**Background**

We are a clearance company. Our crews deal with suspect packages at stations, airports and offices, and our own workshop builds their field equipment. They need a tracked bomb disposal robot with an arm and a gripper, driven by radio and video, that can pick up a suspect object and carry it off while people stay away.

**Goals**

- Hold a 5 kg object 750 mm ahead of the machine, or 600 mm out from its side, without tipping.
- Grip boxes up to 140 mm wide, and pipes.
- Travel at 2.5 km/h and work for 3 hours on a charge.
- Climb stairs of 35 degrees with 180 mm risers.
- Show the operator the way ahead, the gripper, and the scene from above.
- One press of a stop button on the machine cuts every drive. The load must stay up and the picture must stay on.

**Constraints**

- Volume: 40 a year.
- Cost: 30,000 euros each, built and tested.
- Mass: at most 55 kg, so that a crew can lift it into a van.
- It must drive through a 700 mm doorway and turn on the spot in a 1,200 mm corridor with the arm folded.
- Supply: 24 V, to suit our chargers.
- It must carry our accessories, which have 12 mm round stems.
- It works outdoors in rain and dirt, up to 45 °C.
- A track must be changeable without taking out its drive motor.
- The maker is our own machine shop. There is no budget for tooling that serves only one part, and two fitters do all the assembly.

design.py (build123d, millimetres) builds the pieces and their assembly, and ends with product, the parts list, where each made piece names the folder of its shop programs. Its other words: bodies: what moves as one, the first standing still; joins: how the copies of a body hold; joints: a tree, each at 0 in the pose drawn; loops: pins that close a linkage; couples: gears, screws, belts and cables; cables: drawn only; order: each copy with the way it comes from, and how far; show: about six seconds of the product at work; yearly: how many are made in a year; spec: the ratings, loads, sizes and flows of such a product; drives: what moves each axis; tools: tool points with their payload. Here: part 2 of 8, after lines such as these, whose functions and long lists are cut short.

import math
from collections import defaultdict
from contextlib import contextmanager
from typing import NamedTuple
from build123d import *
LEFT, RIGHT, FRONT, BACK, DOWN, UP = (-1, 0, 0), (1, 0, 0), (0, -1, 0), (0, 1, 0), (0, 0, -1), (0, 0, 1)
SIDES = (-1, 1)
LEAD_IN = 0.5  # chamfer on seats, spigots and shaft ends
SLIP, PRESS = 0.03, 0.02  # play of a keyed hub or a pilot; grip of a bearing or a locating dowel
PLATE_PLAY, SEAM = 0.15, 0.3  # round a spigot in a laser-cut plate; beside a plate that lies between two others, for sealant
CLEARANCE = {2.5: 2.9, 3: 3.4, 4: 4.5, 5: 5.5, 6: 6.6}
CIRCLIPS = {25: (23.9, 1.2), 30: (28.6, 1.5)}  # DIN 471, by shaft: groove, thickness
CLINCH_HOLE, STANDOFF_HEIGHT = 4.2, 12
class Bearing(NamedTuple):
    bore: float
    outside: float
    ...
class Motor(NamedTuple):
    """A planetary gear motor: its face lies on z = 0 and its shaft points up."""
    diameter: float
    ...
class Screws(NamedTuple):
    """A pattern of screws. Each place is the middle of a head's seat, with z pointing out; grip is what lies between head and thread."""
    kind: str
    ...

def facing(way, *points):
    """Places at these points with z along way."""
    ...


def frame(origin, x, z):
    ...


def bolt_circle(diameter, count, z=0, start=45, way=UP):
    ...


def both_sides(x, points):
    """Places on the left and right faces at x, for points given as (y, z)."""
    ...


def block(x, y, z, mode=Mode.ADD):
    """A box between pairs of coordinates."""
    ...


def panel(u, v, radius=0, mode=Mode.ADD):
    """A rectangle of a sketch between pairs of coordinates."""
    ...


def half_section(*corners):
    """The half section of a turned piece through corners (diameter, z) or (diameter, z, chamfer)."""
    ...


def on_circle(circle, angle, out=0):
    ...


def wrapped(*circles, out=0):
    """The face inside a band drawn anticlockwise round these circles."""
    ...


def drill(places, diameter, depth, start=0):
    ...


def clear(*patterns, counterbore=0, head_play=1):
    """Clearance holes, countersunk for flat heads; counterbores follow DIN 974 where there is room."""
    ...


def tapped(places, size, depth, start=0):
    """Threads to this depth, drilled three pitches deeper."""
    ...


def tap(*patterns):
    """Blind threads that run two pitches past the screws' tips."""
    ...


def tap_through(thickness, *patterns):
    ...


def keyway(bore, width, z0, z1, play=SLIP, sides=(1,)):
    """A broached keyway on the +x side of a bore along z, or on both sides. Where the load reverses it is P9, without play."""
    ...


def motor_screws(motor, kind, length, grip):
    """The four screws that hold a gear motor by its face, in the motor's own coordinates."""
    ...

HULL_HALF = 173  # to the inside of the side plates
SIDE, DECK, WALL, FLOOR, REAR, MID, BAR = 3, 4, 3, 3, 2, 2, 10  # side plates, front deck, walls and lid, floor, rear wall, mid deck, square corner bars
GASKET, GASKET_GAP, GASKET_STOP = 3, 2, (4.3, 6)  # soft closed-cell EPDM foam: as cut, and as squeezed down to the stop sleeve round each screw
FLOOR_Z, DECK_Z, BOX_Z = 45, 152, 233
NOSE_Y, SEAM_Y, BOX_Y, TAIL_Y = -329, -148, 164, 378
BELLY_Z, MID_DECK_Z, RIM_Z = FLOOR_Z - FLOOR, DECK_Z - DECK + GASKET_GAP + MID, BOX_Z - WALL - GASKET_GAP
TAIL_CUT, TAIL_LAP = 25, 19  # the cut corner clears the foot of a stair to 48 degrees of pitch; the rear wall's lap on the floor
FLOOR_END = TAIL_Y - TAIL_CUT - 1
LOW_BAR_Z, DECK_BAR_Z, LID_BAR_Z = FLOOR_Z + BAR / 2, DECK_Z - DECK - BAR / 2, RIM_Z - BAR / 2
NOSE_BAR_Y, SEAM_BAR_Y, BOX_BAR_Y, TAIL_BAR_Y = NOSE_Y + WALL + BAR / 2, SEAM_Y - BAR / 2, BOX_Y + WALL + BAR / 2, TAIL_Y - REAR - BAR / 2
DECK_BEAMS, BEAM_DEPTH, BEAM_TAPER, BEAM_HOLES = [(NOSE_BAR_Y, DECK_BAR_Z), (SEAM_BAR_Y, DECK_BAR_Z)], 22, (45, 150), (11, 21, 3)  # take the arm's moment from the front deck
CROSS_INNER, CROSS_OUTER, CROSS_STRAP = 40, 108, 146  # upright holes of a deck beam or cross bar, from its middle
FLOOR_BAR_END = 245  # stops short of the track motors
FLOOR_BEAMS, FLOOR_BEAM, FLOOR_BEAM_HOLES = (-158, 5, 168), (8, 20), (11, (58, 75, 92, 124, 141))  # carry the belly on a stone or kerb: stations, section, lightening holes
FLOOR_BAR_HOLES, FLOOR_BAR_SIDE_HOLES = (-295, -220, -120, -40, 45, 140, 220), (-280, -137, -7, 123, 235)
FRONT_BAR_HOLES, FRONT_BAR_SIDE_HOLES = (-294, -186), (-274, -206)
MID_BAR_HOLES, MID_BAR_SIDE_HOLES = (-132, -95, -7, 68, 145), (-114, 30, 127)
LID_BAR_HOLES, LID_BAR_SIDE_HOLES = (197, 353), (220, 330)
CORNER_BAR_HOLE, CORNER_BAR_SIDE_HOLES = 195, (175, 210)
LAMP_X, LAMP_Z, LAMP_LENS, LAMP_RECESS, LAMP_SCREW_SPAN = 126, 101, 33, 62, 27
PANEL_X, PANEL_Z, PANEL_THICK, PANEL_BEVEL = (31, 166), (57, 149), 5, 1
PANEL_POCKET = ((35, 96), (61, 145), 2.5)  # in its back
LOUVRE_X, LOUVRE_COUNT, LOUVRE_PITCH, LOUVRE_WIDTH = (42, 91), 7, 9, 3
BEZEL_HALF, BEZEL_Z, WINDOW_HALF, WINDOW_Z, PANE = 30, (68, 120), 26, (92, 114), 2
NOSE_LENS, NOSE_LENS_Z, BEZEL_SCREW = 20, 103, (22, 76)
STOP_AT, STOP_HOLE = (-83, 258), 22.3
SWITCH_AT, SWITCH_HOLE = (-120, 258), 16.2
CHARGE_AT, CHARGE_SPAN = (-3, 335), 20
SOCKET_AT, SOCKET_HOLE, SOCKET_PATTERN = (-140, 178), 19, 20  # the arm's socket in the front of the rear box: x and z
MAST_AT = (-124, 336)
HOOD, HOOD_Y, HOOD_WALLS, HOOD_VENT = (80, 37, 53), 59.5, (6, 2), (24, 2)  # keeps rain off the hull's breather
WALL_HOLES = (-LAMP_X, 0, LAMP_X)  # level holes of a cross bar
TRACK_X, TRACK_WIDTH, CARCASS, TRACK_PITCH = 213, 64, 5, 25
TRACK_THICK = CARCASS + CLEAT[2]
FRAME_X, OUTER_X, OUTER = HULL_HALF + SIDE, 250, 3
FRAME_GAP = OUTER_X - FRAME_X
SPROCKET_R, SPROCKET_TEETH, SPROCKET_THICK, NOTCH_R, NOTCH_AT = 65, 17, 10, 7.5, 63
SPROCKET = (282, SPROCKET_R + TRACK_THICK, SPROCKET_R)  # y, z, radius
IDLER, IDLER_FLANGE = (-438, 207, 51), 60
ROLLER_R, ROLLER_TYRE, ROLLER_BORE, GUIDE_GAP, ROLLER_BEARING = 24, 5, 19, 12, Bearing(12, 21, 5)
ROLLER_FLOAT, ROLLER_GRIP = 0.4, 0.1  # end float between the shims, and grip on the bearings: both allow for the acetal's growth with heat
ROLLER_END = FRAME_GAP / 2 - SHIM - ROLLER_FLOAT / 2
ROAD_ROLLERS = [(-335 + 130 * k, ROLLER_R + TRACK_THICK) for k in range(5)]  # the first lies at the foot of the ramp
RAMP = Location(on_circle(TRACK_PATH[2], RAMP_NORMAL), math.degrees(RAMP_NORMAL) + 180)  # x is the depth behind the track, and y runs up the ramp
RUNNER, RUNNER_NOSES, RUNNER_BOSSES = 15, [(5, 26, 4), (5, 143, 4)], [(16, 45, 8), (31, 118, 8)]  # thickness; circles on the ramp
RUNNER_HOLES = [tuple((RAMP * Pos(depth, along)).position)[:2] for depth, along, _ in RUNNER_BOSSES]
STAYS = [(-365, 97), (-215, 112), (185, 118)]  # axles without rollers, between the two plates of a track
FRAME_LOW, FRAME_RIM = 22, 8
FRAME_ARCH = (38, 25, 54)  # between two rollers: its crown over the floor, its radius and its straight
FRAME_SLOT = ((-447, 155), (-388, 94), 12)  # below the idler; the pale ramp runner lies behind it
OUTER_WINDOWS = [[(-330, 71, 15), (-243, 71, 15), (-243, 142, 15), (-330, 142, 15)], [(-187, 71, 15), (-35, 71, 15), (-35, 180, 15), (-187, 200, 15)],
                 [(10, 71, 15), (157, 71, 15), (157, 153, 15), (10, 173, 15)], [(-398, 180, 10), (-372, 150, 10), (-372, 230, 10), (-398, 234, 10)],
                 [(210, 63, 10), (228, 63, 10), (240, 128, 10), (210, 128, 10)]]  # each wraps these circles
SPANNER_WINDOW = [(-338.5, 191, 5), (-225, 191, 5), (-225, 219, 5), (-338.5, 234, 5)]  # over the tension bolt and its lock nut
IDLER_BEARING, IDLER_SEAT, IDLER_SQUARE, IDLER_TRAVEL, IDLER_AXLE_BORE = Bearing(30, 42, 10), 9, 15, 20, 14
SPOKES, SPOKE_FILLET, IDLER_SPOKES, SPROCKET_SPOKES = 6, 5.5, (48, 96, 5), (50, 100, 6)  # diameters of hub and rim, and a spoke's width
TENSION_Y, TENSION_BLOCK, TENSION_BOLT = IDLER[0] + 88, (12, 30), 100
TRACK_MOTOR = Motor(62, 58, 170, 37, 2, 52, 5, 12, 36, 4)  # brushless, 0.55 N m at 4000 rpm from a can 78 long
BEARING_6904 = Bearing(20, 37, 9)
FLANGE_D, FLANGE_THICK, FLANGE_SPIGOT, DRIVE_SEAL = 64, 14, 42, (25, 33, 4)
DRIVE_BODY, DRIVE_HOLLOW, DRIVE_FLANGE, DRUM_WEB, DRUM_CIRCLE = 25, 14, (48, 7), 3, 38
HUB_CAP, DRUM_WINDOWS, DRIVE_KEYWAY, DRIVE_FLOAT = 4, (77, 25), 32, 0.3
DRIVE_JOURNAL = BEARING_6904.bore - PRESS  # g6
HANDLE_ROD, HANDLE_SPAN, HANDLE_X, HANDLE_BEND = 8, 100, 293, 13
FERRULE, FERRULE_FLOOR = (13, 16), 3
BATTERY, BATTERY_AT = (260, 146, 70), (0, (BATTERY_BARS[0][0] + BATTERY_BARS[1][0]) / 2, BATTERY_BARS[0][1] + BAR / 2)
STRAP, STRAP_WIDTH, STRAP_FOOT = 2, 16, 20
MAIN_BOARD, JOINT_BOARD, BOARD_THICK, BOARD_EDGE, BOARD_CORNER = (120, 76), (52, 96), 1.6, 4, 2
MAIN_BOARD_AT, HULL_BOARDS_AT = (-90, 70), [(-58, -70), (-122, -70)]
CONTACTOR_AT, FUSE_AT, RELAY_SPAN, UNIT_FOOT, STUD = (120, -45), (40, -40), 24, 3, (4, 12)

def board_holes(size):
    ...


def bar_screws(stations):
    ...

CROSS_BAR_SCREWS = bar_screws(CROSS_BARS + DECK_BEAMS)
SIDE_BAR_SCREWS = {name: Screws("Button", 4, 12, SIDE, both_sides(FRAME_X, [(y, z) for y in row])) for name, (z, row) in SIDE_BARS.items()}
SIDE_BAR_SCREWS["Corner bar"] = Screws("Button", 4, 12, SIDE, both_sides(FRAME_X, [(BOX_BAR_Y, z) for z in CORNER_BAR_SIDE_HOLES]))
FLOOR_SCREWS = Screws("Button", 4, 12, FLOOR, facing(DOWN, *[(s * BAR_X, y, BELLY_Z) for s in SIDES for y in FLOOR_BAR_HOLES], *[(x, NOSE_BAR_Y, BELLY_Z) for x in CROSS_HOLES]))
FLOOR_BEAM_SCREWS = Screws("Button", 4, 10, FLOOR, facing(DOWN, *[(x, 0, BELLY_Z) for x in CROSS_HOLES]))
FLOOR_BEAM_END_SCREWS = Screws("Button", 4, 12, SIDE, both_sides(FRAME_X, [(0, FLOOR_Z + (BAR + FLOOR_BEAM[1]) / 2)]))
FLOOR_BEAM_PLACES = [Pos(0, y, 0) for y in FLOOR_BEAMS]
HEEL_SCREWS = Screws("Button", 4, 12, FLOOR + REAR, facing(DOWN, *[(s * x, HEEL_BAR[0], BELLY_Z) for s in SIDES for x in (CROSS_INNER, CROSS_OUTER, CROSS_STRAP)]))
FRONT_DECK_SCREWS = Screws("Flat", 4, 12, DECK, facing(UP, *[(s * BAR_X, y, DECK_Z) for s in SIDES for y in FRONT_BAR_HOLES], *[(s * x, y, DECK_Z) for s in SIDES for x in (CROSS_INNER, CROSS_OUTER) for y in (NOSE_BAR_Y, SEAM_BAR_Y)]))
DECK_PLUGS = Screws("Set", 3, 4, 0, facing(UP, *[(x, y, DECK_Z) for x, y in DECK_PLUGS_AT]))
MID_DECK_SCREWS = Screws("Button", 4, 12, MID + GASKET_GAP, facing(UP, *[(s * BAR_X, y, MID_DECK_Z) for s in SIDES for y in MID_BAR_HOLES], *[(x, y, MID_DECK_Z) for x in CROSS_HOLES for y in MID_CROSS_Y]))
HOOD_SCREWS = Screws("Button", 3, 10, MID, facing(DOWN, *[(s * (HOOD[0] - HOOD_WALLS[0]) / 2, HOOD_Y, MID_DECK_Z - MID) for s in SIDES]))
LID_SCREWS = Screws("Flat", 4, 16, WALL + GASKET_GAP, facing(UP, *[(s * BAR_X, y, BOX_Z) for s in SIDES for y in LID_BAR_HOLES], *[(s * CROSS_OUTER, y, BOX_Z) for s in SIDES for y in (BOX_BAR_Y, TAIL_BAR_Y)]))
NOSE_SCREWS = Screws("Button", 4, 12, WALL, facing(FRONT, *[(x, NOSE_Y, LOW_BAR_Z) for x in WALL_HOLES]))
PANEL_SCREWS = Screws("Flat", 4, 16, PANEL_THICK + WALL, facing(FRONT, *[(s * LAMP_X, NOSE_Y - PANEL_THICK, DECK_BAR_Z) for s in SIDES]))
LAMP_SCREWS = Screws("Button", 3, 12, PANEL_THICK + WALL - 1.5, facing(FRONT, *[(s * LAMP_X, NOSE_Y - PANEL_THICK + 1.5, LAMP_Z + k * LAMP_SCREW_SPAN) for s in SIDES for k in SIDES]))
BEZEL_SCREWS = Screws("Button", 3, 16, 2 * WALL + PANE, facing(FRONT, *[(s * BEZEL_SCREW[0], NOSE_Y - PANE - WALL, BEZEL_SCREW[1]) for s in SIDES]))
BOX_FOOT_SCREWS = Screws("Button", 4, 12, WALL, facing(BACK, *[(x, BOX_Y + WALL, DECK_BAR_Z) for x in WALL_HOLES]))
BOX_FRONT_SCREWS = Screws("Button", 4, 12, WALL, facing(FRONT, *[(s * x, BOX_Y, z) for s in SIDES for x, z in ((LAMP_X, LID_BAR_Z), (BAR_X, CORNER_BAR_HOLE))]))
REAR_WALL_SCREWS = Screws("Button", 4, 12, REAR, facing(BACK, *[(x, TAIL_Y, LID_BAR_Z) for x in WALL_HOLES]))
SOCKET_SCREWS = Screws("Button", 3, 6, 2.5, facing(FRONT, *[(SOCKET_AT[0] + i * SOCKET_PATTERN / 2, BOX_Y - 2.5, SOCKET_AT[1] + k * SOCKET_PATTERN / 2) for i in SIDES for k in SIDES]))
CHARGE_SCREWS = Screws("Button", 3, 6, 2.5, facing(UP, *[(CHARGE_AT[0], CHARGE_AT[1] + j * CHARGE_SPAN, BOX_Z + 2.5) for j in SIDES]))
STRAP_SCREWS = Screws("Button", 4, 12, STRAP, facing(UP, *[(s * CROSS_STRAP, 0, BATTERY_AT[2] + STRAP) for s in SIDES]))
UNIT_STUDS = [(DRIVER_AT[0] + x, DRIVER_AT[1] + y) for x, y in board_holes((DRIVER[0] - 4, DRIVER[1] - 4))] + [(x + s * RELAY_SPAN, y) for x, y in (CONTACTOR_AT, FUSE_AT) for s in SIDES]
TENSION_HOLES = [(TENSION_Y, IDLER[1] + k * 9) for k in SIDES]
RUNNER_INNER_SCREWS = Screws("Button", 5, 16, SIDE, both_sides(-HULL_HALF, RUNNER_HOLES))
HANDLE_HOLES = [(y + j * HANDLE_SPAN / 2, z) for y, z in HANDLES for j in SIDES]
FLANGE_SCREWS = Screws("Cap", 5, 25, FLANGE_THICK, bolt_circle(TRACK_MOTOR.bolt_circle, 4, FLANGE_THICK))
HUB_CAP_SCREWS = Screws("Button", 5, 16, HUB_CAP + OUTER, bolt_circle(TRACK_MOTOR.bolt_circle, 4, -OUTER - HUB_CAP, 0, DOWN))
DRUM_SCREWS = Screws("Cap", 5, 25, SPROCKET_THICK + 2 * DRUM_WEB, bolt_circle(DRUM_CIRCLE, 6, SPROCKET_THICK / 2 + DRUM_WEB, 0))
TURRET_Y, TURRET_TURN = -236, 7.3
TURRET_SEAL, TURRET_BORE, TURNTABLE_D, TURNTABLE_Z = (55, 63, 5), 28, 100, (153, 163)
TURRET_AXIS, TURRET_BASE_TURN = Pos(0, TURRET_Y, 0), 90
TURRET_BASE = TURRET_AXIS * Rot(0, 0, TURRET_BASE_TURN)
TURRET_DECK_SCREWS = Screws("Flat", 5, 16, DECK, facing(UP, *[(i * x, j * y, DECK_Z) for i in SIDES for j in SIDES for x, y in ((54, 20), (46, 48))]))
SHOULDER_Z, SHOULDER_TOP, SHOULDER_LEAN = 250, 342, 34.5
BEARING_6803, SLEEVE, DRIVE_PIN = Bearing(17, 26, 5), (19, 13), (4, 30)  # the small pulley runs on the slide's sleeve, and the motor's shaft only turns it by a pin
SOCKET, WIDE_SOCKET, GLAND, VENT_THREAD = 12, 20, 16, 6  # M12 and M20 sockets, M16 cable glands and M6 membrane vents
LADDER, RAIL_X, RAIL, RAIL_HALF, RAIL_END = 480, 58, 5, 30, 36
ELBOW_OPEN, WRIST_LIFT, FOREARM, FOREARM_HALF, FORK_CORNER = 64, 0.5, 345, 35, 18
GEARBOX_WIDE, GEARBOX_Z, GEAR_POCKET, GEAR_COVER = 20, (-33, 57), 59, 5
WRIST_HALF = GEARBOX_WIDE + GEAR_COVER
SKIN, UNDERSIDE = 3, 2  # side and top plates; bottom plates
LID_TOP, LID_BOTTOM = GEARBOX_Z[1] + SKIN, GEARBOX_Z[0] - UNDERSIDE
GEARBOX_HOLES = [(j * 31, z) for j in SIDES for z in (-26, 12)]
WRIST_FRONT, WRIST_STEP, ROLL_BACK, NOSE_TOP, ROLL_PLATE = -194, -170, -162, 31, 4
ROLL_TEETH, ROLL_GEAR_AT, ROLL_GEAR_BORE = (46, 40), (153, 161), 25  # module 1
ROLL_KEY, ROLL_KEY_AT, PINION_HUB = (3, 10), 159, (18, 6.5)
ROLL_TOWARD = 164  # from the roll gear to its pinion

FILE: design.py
ROLL_MOTOR_X, ROLL_MOTOR_Z = on_circle((0, 0, sum(ROLL_TEETH) / 2), math.radians(ROLL_TOWARD))
SMALL_MOTOR = Motor(26, 30, 70, 14, 2, 20, 2.5, 8, 22, 2)  # one rolls the gripper and one closes the jaws, each with a brake
MOTOR_PLATE, GRIP_MOTOR_Y, ROLL_MOTOR_Y = 6, -137, -144
ROLL_COVER_X, ROLL_COVER_Y, ROLL_COVER_HALF = -66, (-170, -66), 24
WRIST_PORTS, ROLL_LEAD_AT = [(8, -97), (13, -121)], (-80, 17)
SOCKET_BOX, SOCKET_BOX_WALLS, WRIST_WINDOW_X = ((-8.5, 24.5), (-138, -75), 13), (2, 7), (-3, 21.5)  # lifts the sockets, so that their wires have 12 over the motor
SOCKET_BOX_TOP, SOCKET_ROOM = LID_TOP + SOCKET_BOX[2], [(low + wall, high - wall) for (low, high), wall in zip(SOCKET_BOX, SOCKET_BOX_WALLS)]
SOCKET_BOX_SCREWS = Screws("Button", 3, 16, SOCKET_BOX[2], facing(UP, *[(sum(SOCKET_BOX[0]) / 2, sum(ends) / 2, SOCKET_BOX_TOP) for ends in zip(SOCKET_BOX[1], SOCKET_ROOM[1])]))
VENT_PLUG = frame((ROLL_COVER_X, -110, ROLL_MOTOR_Z), UP, LEFT)
ROLL_MOTOR_PLACE, GRIP_MOTOR_PLACE = frame((ROLL_MOTOR_X, ROLL_MOTOR_Y, ROLL_MOTOR_Z), RIGHT, FRONT), frame((0, GRIP_MOTOR_Y, 0), RIGHT, FRONT)
ROLL_PINION_SCREW = Screws("Set", 3, 5, 0, facing(LEFT, (-PINION_HUB[0] / 2, 0, ROLL_GEAR_AT[1] + ROLL_MOTOR_Y + 3)))
SMALL_MOTOR_SCREWS = motor_screws(SMALL_MOTOR, "Cap", 10, MOTOR_PLATE)
WRIST_SIDE_SCREWS = Screws("Button", 4, 16, SKIN + GEAR_COVER, both_sides(WRIST_HALF + SKIN, GEARBOX_HOLES))
ROLL_BLOCK_SCREWS = Screws("Button", 3, 8, SKIN, both_sides(WRIST_HALF + SKIN, [(-177, -26), (-177, 24), (-166, 46)]))
GRIP_PLATE_SCREWS = Screws("Button", 3, 8, SKIN, both_sides(WRIST_HALF + SKIN, [(GRIP_MOTOR_Y - MOTOR_PLATE / 2, z) for z in (-16, -4)]))
ROLL_MOTOR_PLATE_SCREWS = Screws("Button", 3, 8, SKIN, facing(RIGHT, *[(-WRIST_HALF, ROLL_MOTOR_Y - MOTOR_PLATE / 2, ROLL_MOTOR_Z + k * 14) for k in SIDES]))
ROLL_COVER_SCREWS = Screws("Button", 3, 8, SKIN, facing(LEFT, *[(ROLL_COVER_X, ROLL_MOTOR_Y - MOTOR_PLATE / 2, ROLL_MOTOR_Z + k * 14) for k in SIDES]))
ROLL_PLATE_SCREWS = Screws("Flat", 4, 12, ROLL_PLATE, facing(FRONT, *[(i * 19, WRIST_FRONT - ROLL_PLATE, k * 24) for i in SIDES for k in SIDES]))
ROLL_LID_SCREWS = Screws("Button", 3, 8, SKIN, facing(UP, *[(i * 18, (WRIST_STEP + ROLL_BACK) / 2, LID_TOP) for i in SIDES]))
ROLL_UNDER_SCREWS = Screws("Button", 3, 6, UNDERSIDE, facing(DOWN, *[(i * 11, -180, GEARBOX_Z[0] - UNDERSIDE) for i in SIDES]))
POST_X, POST_WIDTH, POST_FOOT_Y, POST_LEAN, POST_START, POST_LENGTH, POST_TAB, POST_CRANK = -5, 14, -165, 15, 3, 40, 30, -11
POST_THICK, POST_RADIUS = 5, 10  # bears a knock of 100 N on the camera
ARM_CAMERA, ARM_CAMERA_AT = (31, 48), -11
POST_FRAME = Pos(POST_X, POST_FOOT_Y, LID_TOP) * Rot(POST_LEAN, 0, 0)  # z runs up the back of the post
POST_SCREWS = Screws("Button", 3, 10, POST_THICK, facing(FRONT, *[(i * 3.5, -POST_THICK, 11) for i in SIDES]))
POST_FOOT_SCREWS = Screws("Flat", 3, 8, SKIN, facing(DOWN, *[(POST_X, POST_FOOT_Y + y, GEARBOX_Z[1]) for y in (11, 19)]))
POST_EDGE = [(0, POST_START), (0, 16), (POST_CRANK, POST_LENGTH - 1), (POST_CRANK, POST_LENGTH)]  # the strip's middle line
POST_BEND = 90 - POST_LEAN
TAB_FRAME = Pos(POST_CRANK, -POST_THICK - POST_RADIUS, POST_LENGTH) * Rot(POST_BEND, 0, 0) * Pos(0, POST_THICK + POST_RADIUS, 0)  # z runs along the top of the tab
ARM_CAMERA_SCREWS = Screws("Button", 3, 8, POST_THICK, facing(FRONT, *[(0, -POST_THICK, z) for z in (8, 21)]))

# ======================================================================== sizes: gripper; the jaws move along x
ALONG = frame((0, 0, 0), RIGHT, FRONT)  # for turned pieces: z is the distance from the pitch axis
GRIPPER_ROLL, GRIP_HALF, GRIP_PLATE = 29.5, 11.5, 2.5
COLLAR, COLLAR_AT, SHAFT_FRONT, SHAFT_BACK, SHAFT_BORE = 42, (199, 214), 244, 149.5, 18.25
THRUST_BEARING, THRUST_AT = Bearing(10, 18, 5.5), 231
LEAD_SCREW, SCREW_LEAD, SCREW_BACK, SCREW_THREAD, SCREW_JOURNAL, SCREW_TIP, THREAD_FLOOR = 10, 2, 146.5, (262, 299.8), 7, 319, 0.7
SCREW_BODY, SCREW_KEYWAY = 14, 11
NOSE_BLOCK, NOSE_BLOCK_HALF, NOSE_HOLES = (300, 310), 13, (2.5, 8.5)
PIVOT_Y, PIVOTS_X, FINGER, FINGER_SPLAY, FINGER_WIDTH, FINGER_THICK = -238, (87, 105), 195, 4, 13, 10
CRANK, DRIVE_LINK, DRIVE_LINK_THICK = (40, -262), 40, 6
NUT_PIN, NUT_HALF, NUT_MOUTH = 13, 8, 11
NUT_Y = CRANK[1] - math.sqrt(DRIVE_LINK**2 - (CRANK[0] - NUT_PIN) ** 2)
PIN, PIN_GRIP, PIVOT_BUSH, LINK_PLAY = 5, 0.03, (9, 7), 0.2
JAW_PIN_Y = PIVOT_Y - FINGER
JAW_FACE, JAW_PAD, JAW_CUSHION, JAW_BACK, JAW_TIP, JAW_LENGTH, JAW_HALF, JAW_CHEEK = 83, 8, 2, 6, -499, 45, 15, 9
JAW_GROOVE = (22, 4)  # a V across each pad beds a pipe on two lines
JAW_LAND = (JAW_LENGTH - JAW_GROOVE[0]) / 2
JAW_HEEL, JAW_WEB = JAW_PIN_Y - 15, JAW_PIN_Y - 12  # where the cheeks and the slot between them end
JAW_RIB = (PIVOTS_X[1] + FINGER_SPLAY + 9, JAW_TIP + 15)  # how far out and how far forward the cheeks reach
SHAFT_PLATE_SCREWS = Screws("Button", 4, 10, GRIP_PLATE, [place for k in SIDES for place in facing((0, 0, k), *[(i * 13, y, k * (GRIP_HALF + GRIP_PLATE)) for i in SIDES for y in (-221, -237)])])
NOSE_BLOCK_SCREWS = Screws("Button", 3, 8, GRIP_PLATE, [place for k in SIDES for place in facing((0, 0, k), *[(i * 8.5, -sum(NOSE_BLOCK) / 2, k * (GRIP_HALF + GRIP_PLATE)) for i in SIDES])])
PIVOT_SCREWS = Screws("Button", 4, 35, 2 * (GRIP_HALF + GRIP_PLATE), facing(UP, *[(i * x, PIVOT_Y, GRIP_HALF + GRIP_PLATE) for i in SIDES for x in PIVOTS_X]))
JAW_SCREWS = Screws("Button", 3, 12, JAW_BACK, facing(RIGHT, *[(JAW_FACE + JAW_CUSHION + JAW_PAD + JAW_BACK, JAW_TIP + y, 0) for y in (6, JAW_LENGTH - 6)]))

# ======================================================================== sizes: camera mast; the head's z starts at its underside
MAST, MAST_WALL, MAST_SPIGOT, MAST_BORE, MAST_PLUG_BORE, MAST_FOOT = 40, 1.5, 24, 12, 24, (62, 5)
HEAD_Z, HEAD_TURN, HEAD, HEAD_WALL, HEAD_BASE, HEAD_TOP = 618, 42, (70, 90, 134), 2, 6, 6
MAST_COLLAR, PLUG_PLAY = 4, 0.4  # of a plug in a raw tube
MAST_LENGTH = HEAD_Z - 1 - MAST_COLLAR - BOX_Z - MAST_FOOT[1]
PAN_BEARING, PAN_TEETH, PAN_GEAR_Z, PAN_GEAR_BORE, PAN_PLATE_Z = Bearing(20, 32, 7), 28, (17, 22), 16, 31
PAN_BOSS, PAN_GEAR_HUB, HEAD_MOTOR_SHAFT = (42, 16), 24, 6
# The pan gear is held only by a slip clutch: 580 N on two bronze washers slips at 1.4 N m, between the motor's rating and what its gearbox bears
CLUTCH_WASHER, CLUTCH_PLATE, DISC_SPRING, SPRING_SQUEEZE, CLUTCH_NUT = (PAN_GEAR_BORE, PAN_GEAR_HUB, 1), (32, 1.5), (16.3, 31.5, 0.8, 1.85), 0.5, (22, 4)
CLUTCH_PLATE_Z, SPINDLE_FLAT, SPINDLE_TOP = PAN_GEAR_Z[1] + CLUTCH_WASHER[2], 7.25, PAN_PLATE_Z - 1
PAN_PINION_FACE, PAN_PINION_HUB = [PAN_PLATE_Z + WALL - z for z in PAN_GEAR_Z[::-1]], (15, 7)  # from the motor's face
PAN_PINION_AT = (16, math.sqrt(PAN_TEETH**2 - 16**2))
PAN_STANDOFFS = [(-5, -37), (-5, 37), (-27, 22)]
TILT_Z, TILT_SEAL = 102, (HEAD_MOTOR_SHAFT, 12, 2)
# The camera turns in two bearings of its own, and the motor only drives it. Stations along the tilt axis count from the motor's face
TILT_WALL, TILT_BEARINGS_AT, TILT_END = WALL + HEAD_WALL, (3.5, 13), 19  # the head's outside; the camera's end
TILT_HOUSING, TILT_FLANGE, TILT_CIRCLE, TILT_PLATE = 32, (52, 3), 44, ((-32, 18), 25)
TILT_HUB, TILT_HUB_HEAD, TILT_HUB_CIRCLE, TILT_SET_AT = 20, (36, 3), 28, (sum(TILT_BEARINGS_AT) + BEARING_6803.width) / 2
CAMERA_BOX, CAMERA_END = (84, 60, 50), 6
CAMERA_X = TILT_WALL - HEAD[0] / 2 - TILT_END
CAMERA_LENS, CAMERA_LENS_X, LED_X, LED_PITCH = 24, -58, -20, 6
LED_HOLES = [(LED_X + i * LED_PITCH, k * LED_PITCH) for i in range(-1, 2) for k in range(-2, 3)]
CAMERA_ROOM, CAMERA_PANE_Y = (CAMERA_END + 2 - CAMERA_BOX[0], -CAMERA_END - TILT_HUB_HEAD[1] - 1), HEAD_WALL - CAMERA_BOX[1] / 2
TILT_JOURNAL = BEARING_6803.bore - PRESS  # g6
TILT_HUB_PLACE = frame((TILT_END, 0, 0), DOWN, LEFT)  # in the camera's coordinates
ANTENNA_AT, ANTENNA_LEAN, ANTENNA = (18, -20), 13, 105
PAN_MOTOR_PLACE = frame((*PAN_PINION_AT, PAN_PLATE_Z + WALL), BACK, DOWN)
TILT_MOTOR_PLACE = frame((TILT_WALL - HEAD[0] / 2, 0, TILT_Z), UP, LEFT)
HEAD_MOTOR_HOLES = [(x, j * 9) for x in (-25, 8) for j in SIDES]
HEAD_MOTOR_SCREWS = Screws("Flat", 3, 6, WALL, facing(UP, *[(x, y, WALL) for x, y in HEAD_MOTOR_HOLES]))
TILT_PLATE_SCREWS = Screws("Button", 3, 5, HEAD_WALL, facing(UP, *[(-25, j * 20, TILT_WALL) for j in SIDES]))
TILT_HOUSING_SCREWS = Screws("Button", 3, 8, TILT_FLANGE[1] + HEAD_WALL, [place for start in (60, 120) for place in bolt_circle(TILT_CIRCLE, 2, TILT_WALL + TILT_FLANGE[1], start)])
PAN_PINION_SCREW = Screws("Set", 3, 5, 0, facing(RIGHT, (PAN_PINION_HUB[0] / 2, 0, PAN_PINION_FACE[0] - PAN_PINION_HUB[1] / 2)))
TILT_HUB_SET_SCREW = Screws("Set", 3, 5, 0, facing(RIGHT, (7.5, 0, TILT_SET_AT)))
PAN_PLATE_SCREWS = Screws("Button", 3, 8, WALL, facing(UP, *[(x, y, PAN_PLATE_Z + WALL) for x, y in PAN_STANDOFFS]))
MAST_FOOT_SCREWS = Screws("Button", 4, 8, WALL, bolt_circle(52, 4, -WALL, way=DOWN))
MAST_TUBE_SCREWS = Screws("Button", 4, 8, MAST_WALL, [Rot(0, 0, 120 * k) * place for k in range(3) for place in facing(RIGHT, (MAST / 2, 0, MAST_SPIGOT / 2))])


def round_the_head(z):
    return Screws("Button", 3, 8, HEAD_WALL, [place for j in SIDES for place in facing((0, j, 0), *[(i * 14, j * HEAD[1] / 2, z) for i in SIDES])])


HEAD_BASE_SCREWS, HEAD_TOP_SCREWS = round_the_head(HEAD_BASE / 2), round_the_head(HEAD[2] - HEAD_TOP / 2)
CAMERA_END_SCREWS = Screws("Button", 3, 8, HEAD_WALL, [place for k in SIDES for place in facing((0, 0, k), *[(-CAMERA_END / 2, j * 18, k * CAMERA_BOX[2] / 2) for j in SIDES])])
CAMERA_ENDS = [Pos(0, 0, 0), Pos(CAMERA_END - CAMERA_BOX[0], 0, 0)]
CAMERA_MODULE_SCREWS = Screws("Button", 3, 8, HEAD_WALL, facing(DOWN, *[(x, -10, -CAMERA_BOX[2] / 2) for x in (CAMERA_LENS_X, LED_X)]))
RADIO, RADIO_AT = (56, 22, 60), (2, 30)
RADIO_SCREWS = Screws("Flat", 3, 10, HEAD_TOP, facing(UP, *[(x, RADIO_AT[1], HEAD[2]) for x in (-20, -5)]))
CAMERA_CABLE = 4
GROMMET, MAST_GROMMET = (CAMERA_CABLE, 10), (14, SOCKET_HOLE, WALL, 1)  # bore and hole; the first seals on the camera's cable; the second, with its wall and lip, lies under the mast
HEAD_GROMMET, CAMERA_GROMMET = frame((-20, HEAD[1] / 2, 52), RIGHT, BACK), frame((-18, CAMERA_BOX[1] / 2, 0), RIGHT, BACK)
TILT_HUB_SCREWS = Screws("Flat", 3, 8, TILT_HUB_HEAD[1], bolt_circle(TILT_HUB_CIRCLE, 4, TILT_END + CAMERA_END + TILT_HUB_HEAD[1]))

TURRET = TURRET_AXIS * Rot(0, 0, TURRET_TURN)
UPPER_ARM = TURRET * Pos(0, 0, SHOULDER_Z) * Rot(SHOULDER_LEAN, 0, 0)
FORE_ARM = UPPER_ARM * Pos(0, LADDER, 0) * Rot(-ELBOW_OPEN, 0, 0)
WRIST = FORE_ARM * Pos(0, -FOREARM, 0) * Rot(-WRIST_LIFT, 0, 0)
GRIPPER = WRIST * Rot(0, GRIPPER_ROLL, 0)
MAST_BASE = Pos(*MAST_AT, BOX_Z)
MAST_HEAD = Pos(*MAST_AT, HEAD_Z) * Rot(0, 0, HEAD_TURN)
MAST_CAMERA = MAST_HEAD * Pos(CAMERA_X, 0, TILT_Z)


# ======================================================================== sizes: plugs and fittings
ARM_PLUG, SIGNAL_PLUG, ANGLED_REACH, GLAND_HEIGHT, ANTENNA_KNUCKLE = 56, 34, 30, 25, 16
P_CLIP_REACH = 10  # from the screw to the cable
ANGLED_OUTLET = frame((ANGLED_REACH, 0, 24), BACK, RIGHT)
NOSE_CAMERA_HOLES = facing(UP, *[(side * BEZEL_SCREW[0], BEZEL_SCREW[1] - NOSE_LENS_Z, 0) for side in SIDES])
RADIO_PLACE = Pos(*RADIO_AT, HEAD[2] - HEAD_TOP)
RADIO_HOLES = [RADIO_PLACE.inverse() * place * Pos(0, 0, -HEAD_TOP) for place in RADIO_SCREWS.places]


# ======================================================================== pieces: hull
def track_frame(thickness, box):
    """The outline, slots and holes that the two plates of a track share; box adds the side of the rear box."""
    heel = ROLLER_R - FRAME_LOW + TRACK_THICK
    with BuildSketch(Plane.YZ) as outline:
        add(wrapped((*SPROCKET[:2], SPROCKET[1] - FRAME_LOW), (HANDLE_HOLES[-1][0], HANDLE_HOLES[-1][1], FRAME_RIM + 2), (*IDLER[:2], IDLER[2] + FRAME_RIM), (*ROAD_ROLLERS[0], heel)))
        if box:
            Polygon((BOX_Y, BELLY_Z), (TAIL_Y - TAIL_CUT, BELLY_Z), (TAIL_Y, BELLY_Z + TAIL_CUT), (TAIL_Y, BOX_Z), (BOX_Y, BOX_Z), align=None)
            fillet([outline.vertices().sort_by_distance((y, BOX_Z))[0] for y in (BOX_Y, TAIL_Y)], 2)
        crown, radius, straight = FRAME_ARCH
        with Locations(*[((front + back) / 2, crown - radius) for (front, _), (back, _) in zip(ROAD_ROLLERS, ROAD_ROLLERS[1:])]):
            SlotCenterToCenter(straight, 2 * radius, mode=Mode.SUBTRACT)
        start, end, width = FRAME_SLOT
        add(wrapped((*start, width / 2), (*end, width / 2)), mode=Mode.SUBTRACT)
        with Locations(*[(IDLER[0], IDLER[1] + k * IDLER_SQUARE / 2) for k in SIDES]):
            SlotCenterToCenter(IDLER_SQUARE + IDLER_TRAVEL, CLEARANCE[4], mode=Mode.SUBTRACT)
        with Locations(*ROAD_ROLLERS, *STAYS, *TENSION_HOLES, *RUNNER_HOLES):
            Circle(CLEARANCE[5] / 2, mode=Mode.SUBTRACT)
        with Locations(SPROCKET[:2]):
            Circle(FLANGE_SPIGOT / 2 + 0.15, mode=Mode.SUBTRACT)
            with PolarLocations(TRACK_MOTOR.bolt_circle / 2, 4, 45):
                Circle(CLEARANCE[5] / 2, mode=Mode.SUBTRACT)
    extrude(outline.sketch, amount=thickness, dir=RIGHT)


def make_side_plate():
    """Side of the hull and of the rear box, and inner plate of the track."""
    with BuildPart() as plate:
        track_frame(SIDE, box=True)
        clear(*[screws.at(Pos(-HULL_HALF, 0, 0)) for screws in (CROSS_BAR_SCREWS, FLOOR_BEAM_END_SCREWS.at(*FLOOR_BEAM_PLACES), *SIDE_BAR_SCREWS.values())])
    return plate.part


def make_outer_plate():
    with BuildPart() as plate:
        track_frame(OUTER, box=False)
        with BuildSketch(Plane.YZ):
            for circles in (*OUTER_WINDOWS, SPANNER_WINDOW):
                add(wrapped(*circles))
            with Locations(*HANDLE_HOLES):
                Circle(CLEARANCE[5] / 2)
        extrude(amount=OUTER, mode=Mode.SUBTRACT)
    return plate.part


def make_cross_bar():
    with BuildPart() as bar:
        Box(2 * HULL_HALF, BAR, BAR)
        tap(bar_screws([(0, 0)]))
        drill(facing(UP, *[(s * x, 0, BAR / 2) for s in SIDES for x in (CROSS_INNER, CROSS_OUTER, CROSS_STRAP)]), 4, BAR)
        drill(facing(FRONT, *[(x, -BAR / 2, 0) for x in WALL_HOLES]), 4, BAR)
    return bar.part


def make_deck_beam():
    """A cross bar that deepens toward its middle, and stays clear of the lamps."""
    top = BAR / 2
    half = [(BEAM_TAPER[0], top - BEAM_DEPTH), (BEAM_TAPER[1], -top), (HULL_HALF, -top), (HULL_HALF, top)]
    with BuildPart() as beam:
        with BuildSketch(Plane.XZ):
            Polygon(*half, *[(-x, z) for x, z in half[::-1]], align=None)
            with Locations((0, top - BEAM_DEPTH / 2)), GridLocations(BEAM_HOLES[1], 1, BEAM_HOLES[2], 1):
                Circle(BEAM_HOLES[0] / 2, mode=Mode.SUBTRACT)
        extrude(amount=BAR / 2, both=True)
        tap(bar_screws([(0, 0)]))
        tap(FRONT_DECK_SCREWS._replace(places=facing(UP, *[(s * x, 0, top + DECK) for s in SIDES for x in (CROSS_INNER, CROSS_OUTER)])))
        drill(facing(FRONT, *[(s * LAMP_X, -BAR / 2, 0) for s in SIDES]), 4, BAR)
    return beam.part


def make_floor_beam():
    """Stands on the floor from side plate to side plate, notched over the floor bars."""
    (thick, depth), (hole, stations), notch = FLOOR_BEAM, FLOOR_BEAM_HOLES, BAR + PLATE_PLAY
    with BuildPart() as beam:
        with BuildSketch(Plane.XZ):
            panel((-HULL_HALF, HULL_HALF), (FLOOR_Z, FLOOR_Z + depth))
            with Locations(*[(side * HULL_HALF, FLOOR_Z) for side in SIDES]):
                Rectangle(2 * notch, 2 * notch, mode=Mode.SUBTRACT)
            with Locations(*[(side * x, FLOOR_Z + depth / 2) for side in SIDES for x in stations]):
                Circle(hole / 2, mode=Mode.SUBTRACT)
        extrude(amount=thick / 2, both=True)
        tap(FLOOR_BEAM_SCREWS, FLOOR_BEAM_END_SCREWS)
    return beam.part


def side_bar(span, upright, level):
    """A corner bar along the hull, with tapped holes for the plates."""
    with BuildPart() as bar:
        block((-BAR / 2, BAR / 2), span, (-BAR / 2, BAR / 2))
        drill(facing(UP, *[(0, y, BAR / 2) for y in upright]), 4, BAR)
        drill(facing(RIGHT, *[(BAR / 2, y, 0) for y in level]), 4, BAR)
    return bar.part


def make_floor_bar():
    return side_bar((NOSE_BAR_Y + BAR / 2 + 0.5, FLOOR_BAR_END), FLOOR_BAR_HOLES, FLOOR_BAR_SIDE_HOLES)


def make_front_bar():
    return side_bar((NOSE_BAR_Y + BAR / 2 + 0.5, SEAM_BAR_Y - BAR / 2 - 0.5), FRONT_BAR_HOLES, FRONT_BAR_SIDE_HOLES)


def make_mid_bar():
    return side_bar((SEAM_Y + BAR + 0.5, BOX_Y - BAR - 0.5), MID_BAR_HOLES, MID_BAR_SIDE_HOLES)


def make_lid_bar():
    return side_bar((BOX_BAR_Y + BAR / 2 + 0.5, TAIL_BAR_Y - BAR / 2 - 0.5), LID_BAR_HOLES, LID_BAR_SIDE_HOLES)


def make_corner_bar():
    """Backs an upright edge of the box front."""
    with BuildPart() as bar:
        block((-BAR / 2, BAR / 2), (BOX_Y + WALL, BOX_Y + WALL + BAR), (DECK_Z, RIM_Z - BAR - 0.5))
        drill(facing(FRONT, (0, BOX_Y + WALL, CORNER_BAR_HOLE)), 4, BAR)
        drill(facing(RIGHT, *[(BAR / 2, BOX_BAR_Y, z) for z in CORNER_BAR_SIDE_HOLES]), 4, BAR)
    return bar.part


ACROSS = (SEAM - HULL_HALF, HULL_HALF - SEAM)
HULL_STANDOFFS = [(x + u, y + v) for (x, y), size in [(MAIN_BOARD_AT, MAIN_BOARD), *[(at, JOINT_BOARD) for at in HULL_BOARDS_AT]] for u, v in board_holes(size)]


def make_floor():
    with BuildPart() as floor:
        block(ACROSS, (NOSE_Y, FLOOR_END), (BELLY_Z, FLOOR_Z))
        clear(FLOOR_SCREWS, HEEL_SCREWS, FLOOR_BEAM_SCREWS.at(*FLOOR_BEAM_PLACES))
        drill(facing(UP, *[(x, y, FLOOR_Z) for x, y in UNIT_STUDS]), STUD[0], FLOOR)
        drill(facing(UP, *[(x, y, FLOOR_Z) for x, y in HULL_STANDOFFS]), CLINCH_HOLE, FLOOR)
    return floor.part


def make_nose_plate():
    with BuildPart() as plate:
        block(ACROSS, (NOSE_Y, NOSE_Y + WALL), (FLOOR_Z + SEAM, DECK_Z - DECK - SEAM))
        drill(facing(FRONT, *[(s * LAMP_X, NOSE_Y, LAMP_Z) for s in SIDES]), LAMP_LENS + 0.5, WALL)
        drill(facing(FRONT, (0, NOSE_Y, NOSE_LENS_Z)), NOSE_LENS + 0.5, WALL)
        clear(NOSE_SCREWS, PANEL_SCREWS, LAMP_SCREWS, BEZEL_SCREWS)
    return plate.part

def lamp_panel(side):
    face = NOSE_Y - PANEL_THICK
    lamp = facing(FRONT, (LAMP_X, face, LAMP_Z))
    with BuildPart() as lamp_plate:
        block(PANEL_X, (face, NOSE_Y), PANEL_Z)
        chamfer(lamp_plate.edges().filter_by(Axis.X).group_by(Axis.Z)[-1].sort_by(Axis.Y)[0], PANEL_BEVEL)
        drill(lamp, LAMP_RECESS, 1.5)
        drill(lamp, LAMP_LENS + 0.5, PANEL_THICK)
        with BuildSketch(Plane.XZ.offset(-face)):
            with Locations((sum(LOUVRE_X) / 2, LAMP_Z)), GridLocations(1, LOUVRE_PITCH, 1, LOUVRE_COUNT):
                SlotOverall(LOUVRE_X[1] - LOUVRE_X[0], LOUVRE_WIDTH)
        extrude(amount=-1, mode=Mode.SUBTRACT)
        with BuildSketch(Plane.XZ.offset(-NOSE_Y)):
            panel(*PANEL_POCKET[:2], 6.5)
        extrude(amount=PANEL_POCKET[2], mode=Mode.SUBTRACT)
        clear(PANEL_SCREWS, LAMP_SCREWS)
        if side < 0:
            mirror(about=Plane.YZ, mode=Mode.REPLACE)
    return lamp_plate.part


def make_left_lamp_panel():
    return lamp_panel(-1)


def make_right_lamp_panel():
    return lamp_panel(1)


def make_nose_bezel():
    with BuildPart() as bezel:
        with BuildSketch(Plane.XZ.offset(PANE - NOSE_Y)):
            panel((-BEZEL_HALF, BEZEL_HALF), BEZEL_Z, 3)
            panel((-WINDOW_HALF, WINDOW_HALF), WINDOW_Z, 3, Mode.SUBTRACT)
        extrude(amount=WALL)
        clear(BEZEL_SCREWS)
    return bezel.part


def make_nose_window():
    with BuildPart() as window:
        with BuildSketch(Plane.XZ.offset(-NOSE_Y)):
            panel((-BEZEL_HALF, BEZEL_HALF), BEZEL_Z, 3)
        extrude(amount=PANE)
        clear(BEZEL_SCREWS)
    return window.part


def make_box_front():
    with BuildPart() as wall:
        block(ACROSS, (BOX_Y, BOX_Y + WALL), (DECK_BAR_Z - BAR / 2, RIM_Z))
        drill(facing(FRONT, (SOCKET_AT[0], BOX_Y, SOCKET_AT[1])), SOCKET_HOLE, WALL)
        clear(BOX_FRONT_SCREWS, BOX_FOOT_SCREWS)
        tap_through(WALL, SOCKET_SCREWS)
    return wall.part


REAR_KNEE = TAIL_Y - TAIL_CUT - BELLY_Z - REAR / math.sqrt(2)  # y less z along the middle of the slope
REAR_LINE = [(TAIL_Y - REAR / 2, RIM_Z), (TAIL_Y - REAR / 2, TAIL_Y - REAR / 2 - REAR_KNEE), (FLOOR_Z + REAR / 2 + REAR_KNEE, FLOOR_Z + REAR / 2), (FLOOR_END - TAIL_LAP, FLOOR_Z + REAR / 2)]


def rear_section():
    with BuildSketch() as section:
        with BuildLine():
            FilletPolyline(*REAR_LINE, radius=1.5 * REAR)
        trace(line_width=REAR)
    return section.sketch


def make_rear_wall():
    """Bent round the cut corner of the tail."""
    with BuildPart() as wall:
        extrude(Plane.YZ * rear_section(), amount=ACROSS[1], both=True)
        clear(REAR_WALL_SCREWS, HEEL_SCREWS)
    return wall.part


def make_front_deck():
    with BuildPart() as deck:
        block(ACROSS, (NOSE_Y, SEAM_Y), (DECK_Z - DECK, DECK_Z))
        drill(facing(UP, (0, TURRET_Y, DECK_Z)), TURRET_SEAL[1], DECK)
        clear(FRONT_DECK_SCREWS, TURRET_DECK_SCREWS.at(TURRET_BASE))
        tap_through(DECK, DECK_PLUGS)
    return deck.part


def make_mid_deck():
    with BuildPart() as deck:
        block(ACROSS, (SEAM_Y + SEAM, BOX_Y - SEAM), (MID_DECK_Z - MID, MID_DECK_Z))
        drill(facing(UP, (0, HOOD_Y, MID_DECK_Z)), VENT_THREAD + 0.2, MID)
        clear(MID_DECK_SCREWS, HOOD_SCREWS)
    return deck.part


def make_deck_hood():
    (width, depth, height), (end, wall), top = HOOD, HOOD_WALLS, MID_DECK_Z + HOOD[2]
    with BuildPart() as hood:
        with BuildSketch(Plane.XY.offset(MID_DECK_Z)), Locations((0, HOOD_Y)):
            RectangleRounded(width, depth, 2)
        extrude(amount=height)
        with BuildSketch(Plane.XY.offset(top - wall)), Locations((0, HOOD_Y)):
            RectangleRounded(width - 2 * end, depth - 2 * wall, 7.5)
        extrude(amount=wall - height, mode=Mode.SUBTRACT)
        block((-HOOD_VENT[0] / 2, HOOD_VENT[0] / 2), (HOOD_Y, HOOD_Y + depth), (MID_DECK_Z, MID_DECK_Z + HOOD_VENT[1]), Mode.SUBTRACT)
        tap(HOOD_SCREWS)
    return hood.part


def gasket(span, rims, z, screws):
    """Lies on the bars and presses against the walls; it is drawn as cut, into the plate that squeezes it."""
    with BuildPart() as sheet:
        with BuildSketch(Plane.XY.offset(z)):
            panel((-HULL_HALF, HULL_HALF), span)
            panel((BAR + 2 - HULL_HALF, HULL_HALF - BAR - 2), (span[0] + rims[0], span[1] - rims[1]), 3, Mode.SUBTRACT)
        extrude(amount=GASKET)
        drill(screws.places, GASKET_STOP[1], screws.grip)
    return sheet.part


def make_deck_gasket():
    return gasket((SEAM_Y, BOX_Y), (BAR + 2, BAR + 2), DECK_Z - DECK, MID_DECK_SCREWS)


def make_lid_gasket():
    return gasket((BOX_Y, TAIL_Y), (WALL + BAR + 2, REAR + BAR + 2), RIM_Z, LID_SCREWS)


def make_box_lid():
    with BuildPart() as lid:
        block(ACROSS, (BOX_Y, TAIL_Y), (BOX_Z - WALL, BOX_Z))
        for at, hole in ((STOP_AT, STOP_HOLE), (SWITCH_AT, SWITCH_HOLE), (CHARGE_AT, SOCKET_HOLE), (MAST_AT, SOCKET_HOLE)):
            drill(facing(UP, (*at, BOX_Z)), hole, WALL)
        clear(LID_SCREWS, MAST_FOOT_SCREWS.at(MAST_BASE))
        tap_through(WALL, CHARGE_SCREWS)
    return lid.part


def make_battery_strap():
    """A hat section that clamps the battery to its bar."""
    wall, foot = BATTERY[0] / 2 + 2 * STRAP, BATTERY_AT[2]
    top = foot + BATTERY[2]
    with BuildPart() as strap:
        with BuildSketch(Plane.XZ):
            with BuildLine():
                FilletPolyline((-wall - STRAP_FOOT, foot + STRAP / 2), (-wall + STRAP / 2, foot + STRAP / 2), (-wall + STRAP / 2, top + STRAP / 2),
                               (wall - STRAP / 2, top + STRAP / 2), (wall - STRAP / 2, foot + STRAP / 2), (wall + STRAP_FOOT, foot + STRAP / 2), radius=1.5 * STRAP)
            trace(line_width=STRAP)
        extrude(amount=STRAP_WIDTH / 2, both=True)
        clear(STRAP_SCREWS)
    return strap.part


def bare_board(size):
    with BuildPart() as board:
        with BuildSketch():
            RectangleRounded(*size, BOARD_CORNER)
            with Locations(*board_holes(size)):
                Circle(1.6, mode=Mode.SUBTRACT)
        extrude(amount=BOARD_THICK)
    return board.part


def make_main_board():
    """Controller, inclinometer, 12 V and 5 V converters, fuses, and the outputs for contactor and lamps."""
    return bare_board(MAIN_BOARD)


def make_joint_board():
    """Two H-bridges, each with a shunt and a brake output, and encoder inputs on the CAN bus."""
    return bare_board(JOINT_BOARD)


# ======================================================================== pieces: running gear; z points outward from the middle of a track
def make_axle():
    half, diameter = FRAME_GAP / 2, ROLLER_BEARING.bore - PRESS  # g6: the inner rings stand still, and slide on
    with BuildPart() as axle:
        revolve(half_section((0, -half), (diameter, -half, LEAD_IN), (diameter, half, LEAD_IN), (0, half)), Axis.Z)
        tapped(facing(UP, (0, 0, half)) + facing(DOWN, (0, 0, -half)), 5, 16)
    return axle.part


def make_roller():
    """Four tyres that straddle the track's lugs and reach its edges, on two sealed bearings."""
    bore, seat_d, waist, hub, tyre = ROLLER_BORE, ROLLER_BEARING.outside - ROLLER_GRIP, ROLLER_BORE + 4, 26, 2 * ROLLER_R
    end, tyres = ROLLER_END, ((GUIDE_GAP / 2, waist), (TRACK_WIDTH / 2 - ROLLER_TYRE, hub))
    half = [corner for z, beyond in tyres for corner in ((waist, z), (tyre, z, LEAD_IN), (tyre, z + ROLLER_TYRE, LEAD_IN), (beyond, z + ROLLER_TYRE))]
    half += [(hub, end, LEAD_IN), (seat_d, end, LEAD_IN), (seat_d, end - ROLLER_BEARING.width), (bore, end - ROLLER_BEARING.width)]
    with BuildPart() as roller:
        revolve(half_section(*half, *[(d, -z, *chamfer) for d, z, *chamfer in half[::-1]]), Axis.Z)
    return roller.part


def spoke_windows(hub, rim, spoke):
    """The openings between the spokes of a wheel, one of which lies on +x."""
    with BuildSketch(mode=Mode.PRIVATE) as windows:
        Circle(rim / 2)
        Circle(hub / 2, mode=Mode.SUBTRACT)
        with PolarLocations(rim / 4, SPOKES):
            Rectangle(rim / 2 + 1, spoke, mode=Mode.SUBTRACT)
        fillet(windows.vertices(), SPOKE_FILLET)
    return windows.sketch


def make_ramp_runner():
    """Backs an edge of the track on its ramp, where a kerb strikes."""
    with BuildPart() as runner:
        with BuildSketch(Plane.YZ):
            add(RAMP * wrapped(RUNNER_NOSES[0], *RUNNER_BOSSES, RUNNER_NOSES[1]))
            with Locations(*RUNNER_HOLES):
                Circle(RUNNER_INNER_SCREWS.size / 2, mode=Mode.SUBTRACT)
        extrude(amount=RUNNER)
    return runner.part


def make_idler():
    """One half of a front wheel; its bright flange guides the track's edge."""
    rim, edge, web = 2 * IDLER[2], TRACK_WIDTH / 2 + 0.5, IDLER_SEAT + IDLER_BEARING.width
    with BuildPart() as idler:
        revolve(half_section((38, GUIDE_GAP / 2), (rim, GUIDE_GAP / 2, 1), (rim, edge), (2 * IDLER_FLANGE, edge), (2 * IDLER_FLANGE, edge + 2.5, LEAD_IN), (rim - 5, edge + 2.5, LEAD_IN),
                             (rim - 5, web), (IDLER_BEARING.seat, web, LEAD_IN), (IDLER_BEARING.seat, IDLER_SEAT), (38, IDLER_SEAT)), Axis.Z)
        extrude(spoke_windows(*IDLER_SPOKES), amount=web, dir=UP, mode=Mode.SUBTRACT)
    return idler.part


def make_idler_axle():
    """Slides in the frame's slots; the tension bolt bears on its collar."""
    half, seat_d = FRAME_GAP / 2, IDLER_BEARING.bore
    groove, clip = CIRCLIPS[seat_d]
    with BuildPart() as axle:
        revolve(half_section((IDLER_AXLE_BORE, -half), (seat_d, -half, LEAD_IN), (seat_d, -IDLER_SEAT), (34, -IDLER_SEAT), (34, IDLER_SEAT), (seat_d, IDLER_SEAT), (seat_d, half, LEAD_IN), (IDLER_AXLE_BORE, half)), Axis.Z)
        for side in SIDES:
            start = side * (IDLER_SEAT + IDLER_BEARING.width)
            revolve(half_section((groove, start), (seat_d, start), (seat_d, start + side * (clip + 0.1)), (groove, start + side * (clip + 0.1))), Axis.Z, mode=Mode.SUBTRACT)
            tapped(bolt_circle(IDLER_SQUARE * math.sqrt(2), 4, side * half, way=(0, 0, side)), 4, 11)
    return axle.part


def make_tension_block():
    with BuildPart() as bar:
        Box(FRAME_GAP, *TENSION_BLOCK)
        drill(facing(BACK, (0, TENSION_BLOCK[0] / 2, 0)), 8, TENSION_BLOCK[0])
        tapped(both_sides(FRAME_GAP / 2, [(0, z - IDLER[1]) for _, z in TENSION_HOLES]), 5, 15)
    return bar.part


def make_bearing_flange():
    """Carries one end of a drive shaft; z = 0 lies on the plate. The motor's screws pass through the inner one, and the hub cap's go into the outer one."""
    floor, pilot = BEARING_6904.width, TRACK_MOTOR.pilot + SLIP
    with BuildPart() as flange:
        revolve(half_section((BEARING_6904.seat, LEAD_IN), (pilot, 0), (pilot, -OUTER, LEAD_IN), (FLANGE_SPIGOT, -OUTER, LEAD_IN), (FLANGE_SPIGOT, 0), (FLANGE_D, 0, LEAD_IN), (FLANGE_D, FLANGE_THICK, LEAD_IN),
                             (DRIVE_SEAL[1], FLANGE_THICK, LEAD_IN), (DRIVE_SEAL[1], floor), (BEARING_6904.seat, floor)), Axis.Z)
        clear(FLANGE_SCREWS)
        tap_through(FLANGE_THICK, HUB_CAP_SCREWS)
    return flange.part


def make_hub_cap():
    """Closes the outer bearing. With it off, the outer plate lifts away and leaves flange and bearing on the shaft."""
    pilot, face = TRACK_MOTOR.pilot, -OUTER - HUB_CAP
    with BuildPart() as cap:
        revolve(half_section((0, face), (FLANGE_D, face, 1), (FLANGE_D, -OUTER), (pilot, -OUTER), (pilot, 0, LEAD_IN), (32, 0), (32, -OUTER - 1), (0, -OUTER - 1)), Axis.Z)
        clear(HUB_CAP_SCREWS)
    return cap.part


def make_drive_shaft():
    """The motor's keyed shaft enters its inner end. Both journals are a sliding fit (g6), so that it goes in by hand and no force passes the balls."""
    end, seat_z, web = FRAME_GAP / 2, FRAME_GAP / 2 - BEARING_6904.width, -SPROCKET_THICK / 2 - DRUM_WEB
    journal, bore, hollow, flange = DRIVE_JOURNAL, TRACK_MOTOR.shaft + SLIP, DRIVE_HOLLOW, web - DRIVE_FLANGE[1]
    with BuildPart() as shaft:
        revolve(half_section((hollow, -3), (bore, -3), (bore, -end, LEAD_IN), (journal, -end, LEAD_IN), (journal, DRIVE_FLOAT - seat_z), (DRIVE_BODY, DRIVE_FLOAT - seat_z, LEAD_IN), (DRIVE_BODY, flange),
                             (DRIVE_FLANGE[0], flange, LEAD_IN), (DRIVE_FLANGE[0], web), (DRIVE_BODY, web), (DRIVE_BODY, seat_z, LEAD_IN), (journal, seat_z), (journal, end, LEAD_IN), (hollow, end, LEAD_IN)), Axis.Z)
        keyway(TRACK_MOTOR.shaft, TRACK_MOTOR.key, -end, DRIVE_KEYWAY - end, play=0)
        tap_through(DRIVE_FLANGE[1], DRUM_SCREWS)
    return shaft.part


def make_sprocket_drum():
    """One of two that carry the track on either side of the toothed disc."""
    web, edge, rim = SPROCKET_THICK / 2, TRACK_WIDTH / 2, 2 * SPROCKET_R
    with BuildPart() as drum:
        revolve(half_section((DRIVE_BODY + SLIP, web, LEAD_IN), (rim, web, LEAD_IN), (rim, edge, LEAD_IN), (rim - 5, edge), (rim - 5, web + DRUM_WEB), (DRIVE_BODY + SLIP, web + DRUM_WEB, LEAD_IN)), Axis.Z)
        drill(DRUM_SCREWS.places, CLEARANCE[5], DRUM_WEB)
        drill(bolt_circle(DRUM_WINDOWS[0], 8, web + DRUM_WEB), DRUM_WINDOWS[1], DRUM_WEB)
    return drum.part


def make_sprocket_disc():
    """Its notches take the track's lugs."""
    with BuildPart() as sprocket:
        with BuildSketch():
            Circle(SPROCKET_R)
            with PolarLocations(NOTCH_AT, SPROCKET_TEETH):
                Circle(NOTCH_R, mode=Mode.SUBTRACT)
            add(spoke_windows(*SPROCKET_SPOKES), mode=Mode.SUBTRACT)
            Circle((DRIVE_BODY + SLIP) / 2, mode=Mode.SUBTRACT)
        extrude(amount=SPROCKET_THICK / 2, both=True)
        drill(DRUM_SCREWS.places, CLEARANCE[5], DRUM_SCREWS.grip)
    return sprocket.part


def make_handle():
    """Its ends stand on z = 0."""
    height, half = HANDLE_X - OUTER_X - OUTER - FERRULE_FLOOR, HANDLE_SPAN / 2
    with BuildPart() as handle:
        with BuildLine() as path:
            FilletPolyline((-half, 0, 0), (-half, 0, height), (half, 0, height), (half, 0, 0), radius=HANDLE_BEND)
        with BuildSketch(Plane((-half, 0, 0))):
            Circle(HANDLE_ROD / 2)
        sweep(path=path.line)
        drill(facing(DOWN, (-half, 0, 0), (half, 0, 0)), 5, 12)
    return handle.part


def make_handle_ferrule():
    outside, height = FERRULE
    with BuildPart() as ferrule:
        revolve(half_section((CLEARANCE[5], 0), (outside, 0), (outside, height, 1), (HANDLE_ROD + 0.2, height, 0.3), (HANDLE_ROD + 0.2, FERRULE_FLOOR), (CLEARANCE[5], FERRULE_FLOOR)), Axis.Z)
    return ferrule.part
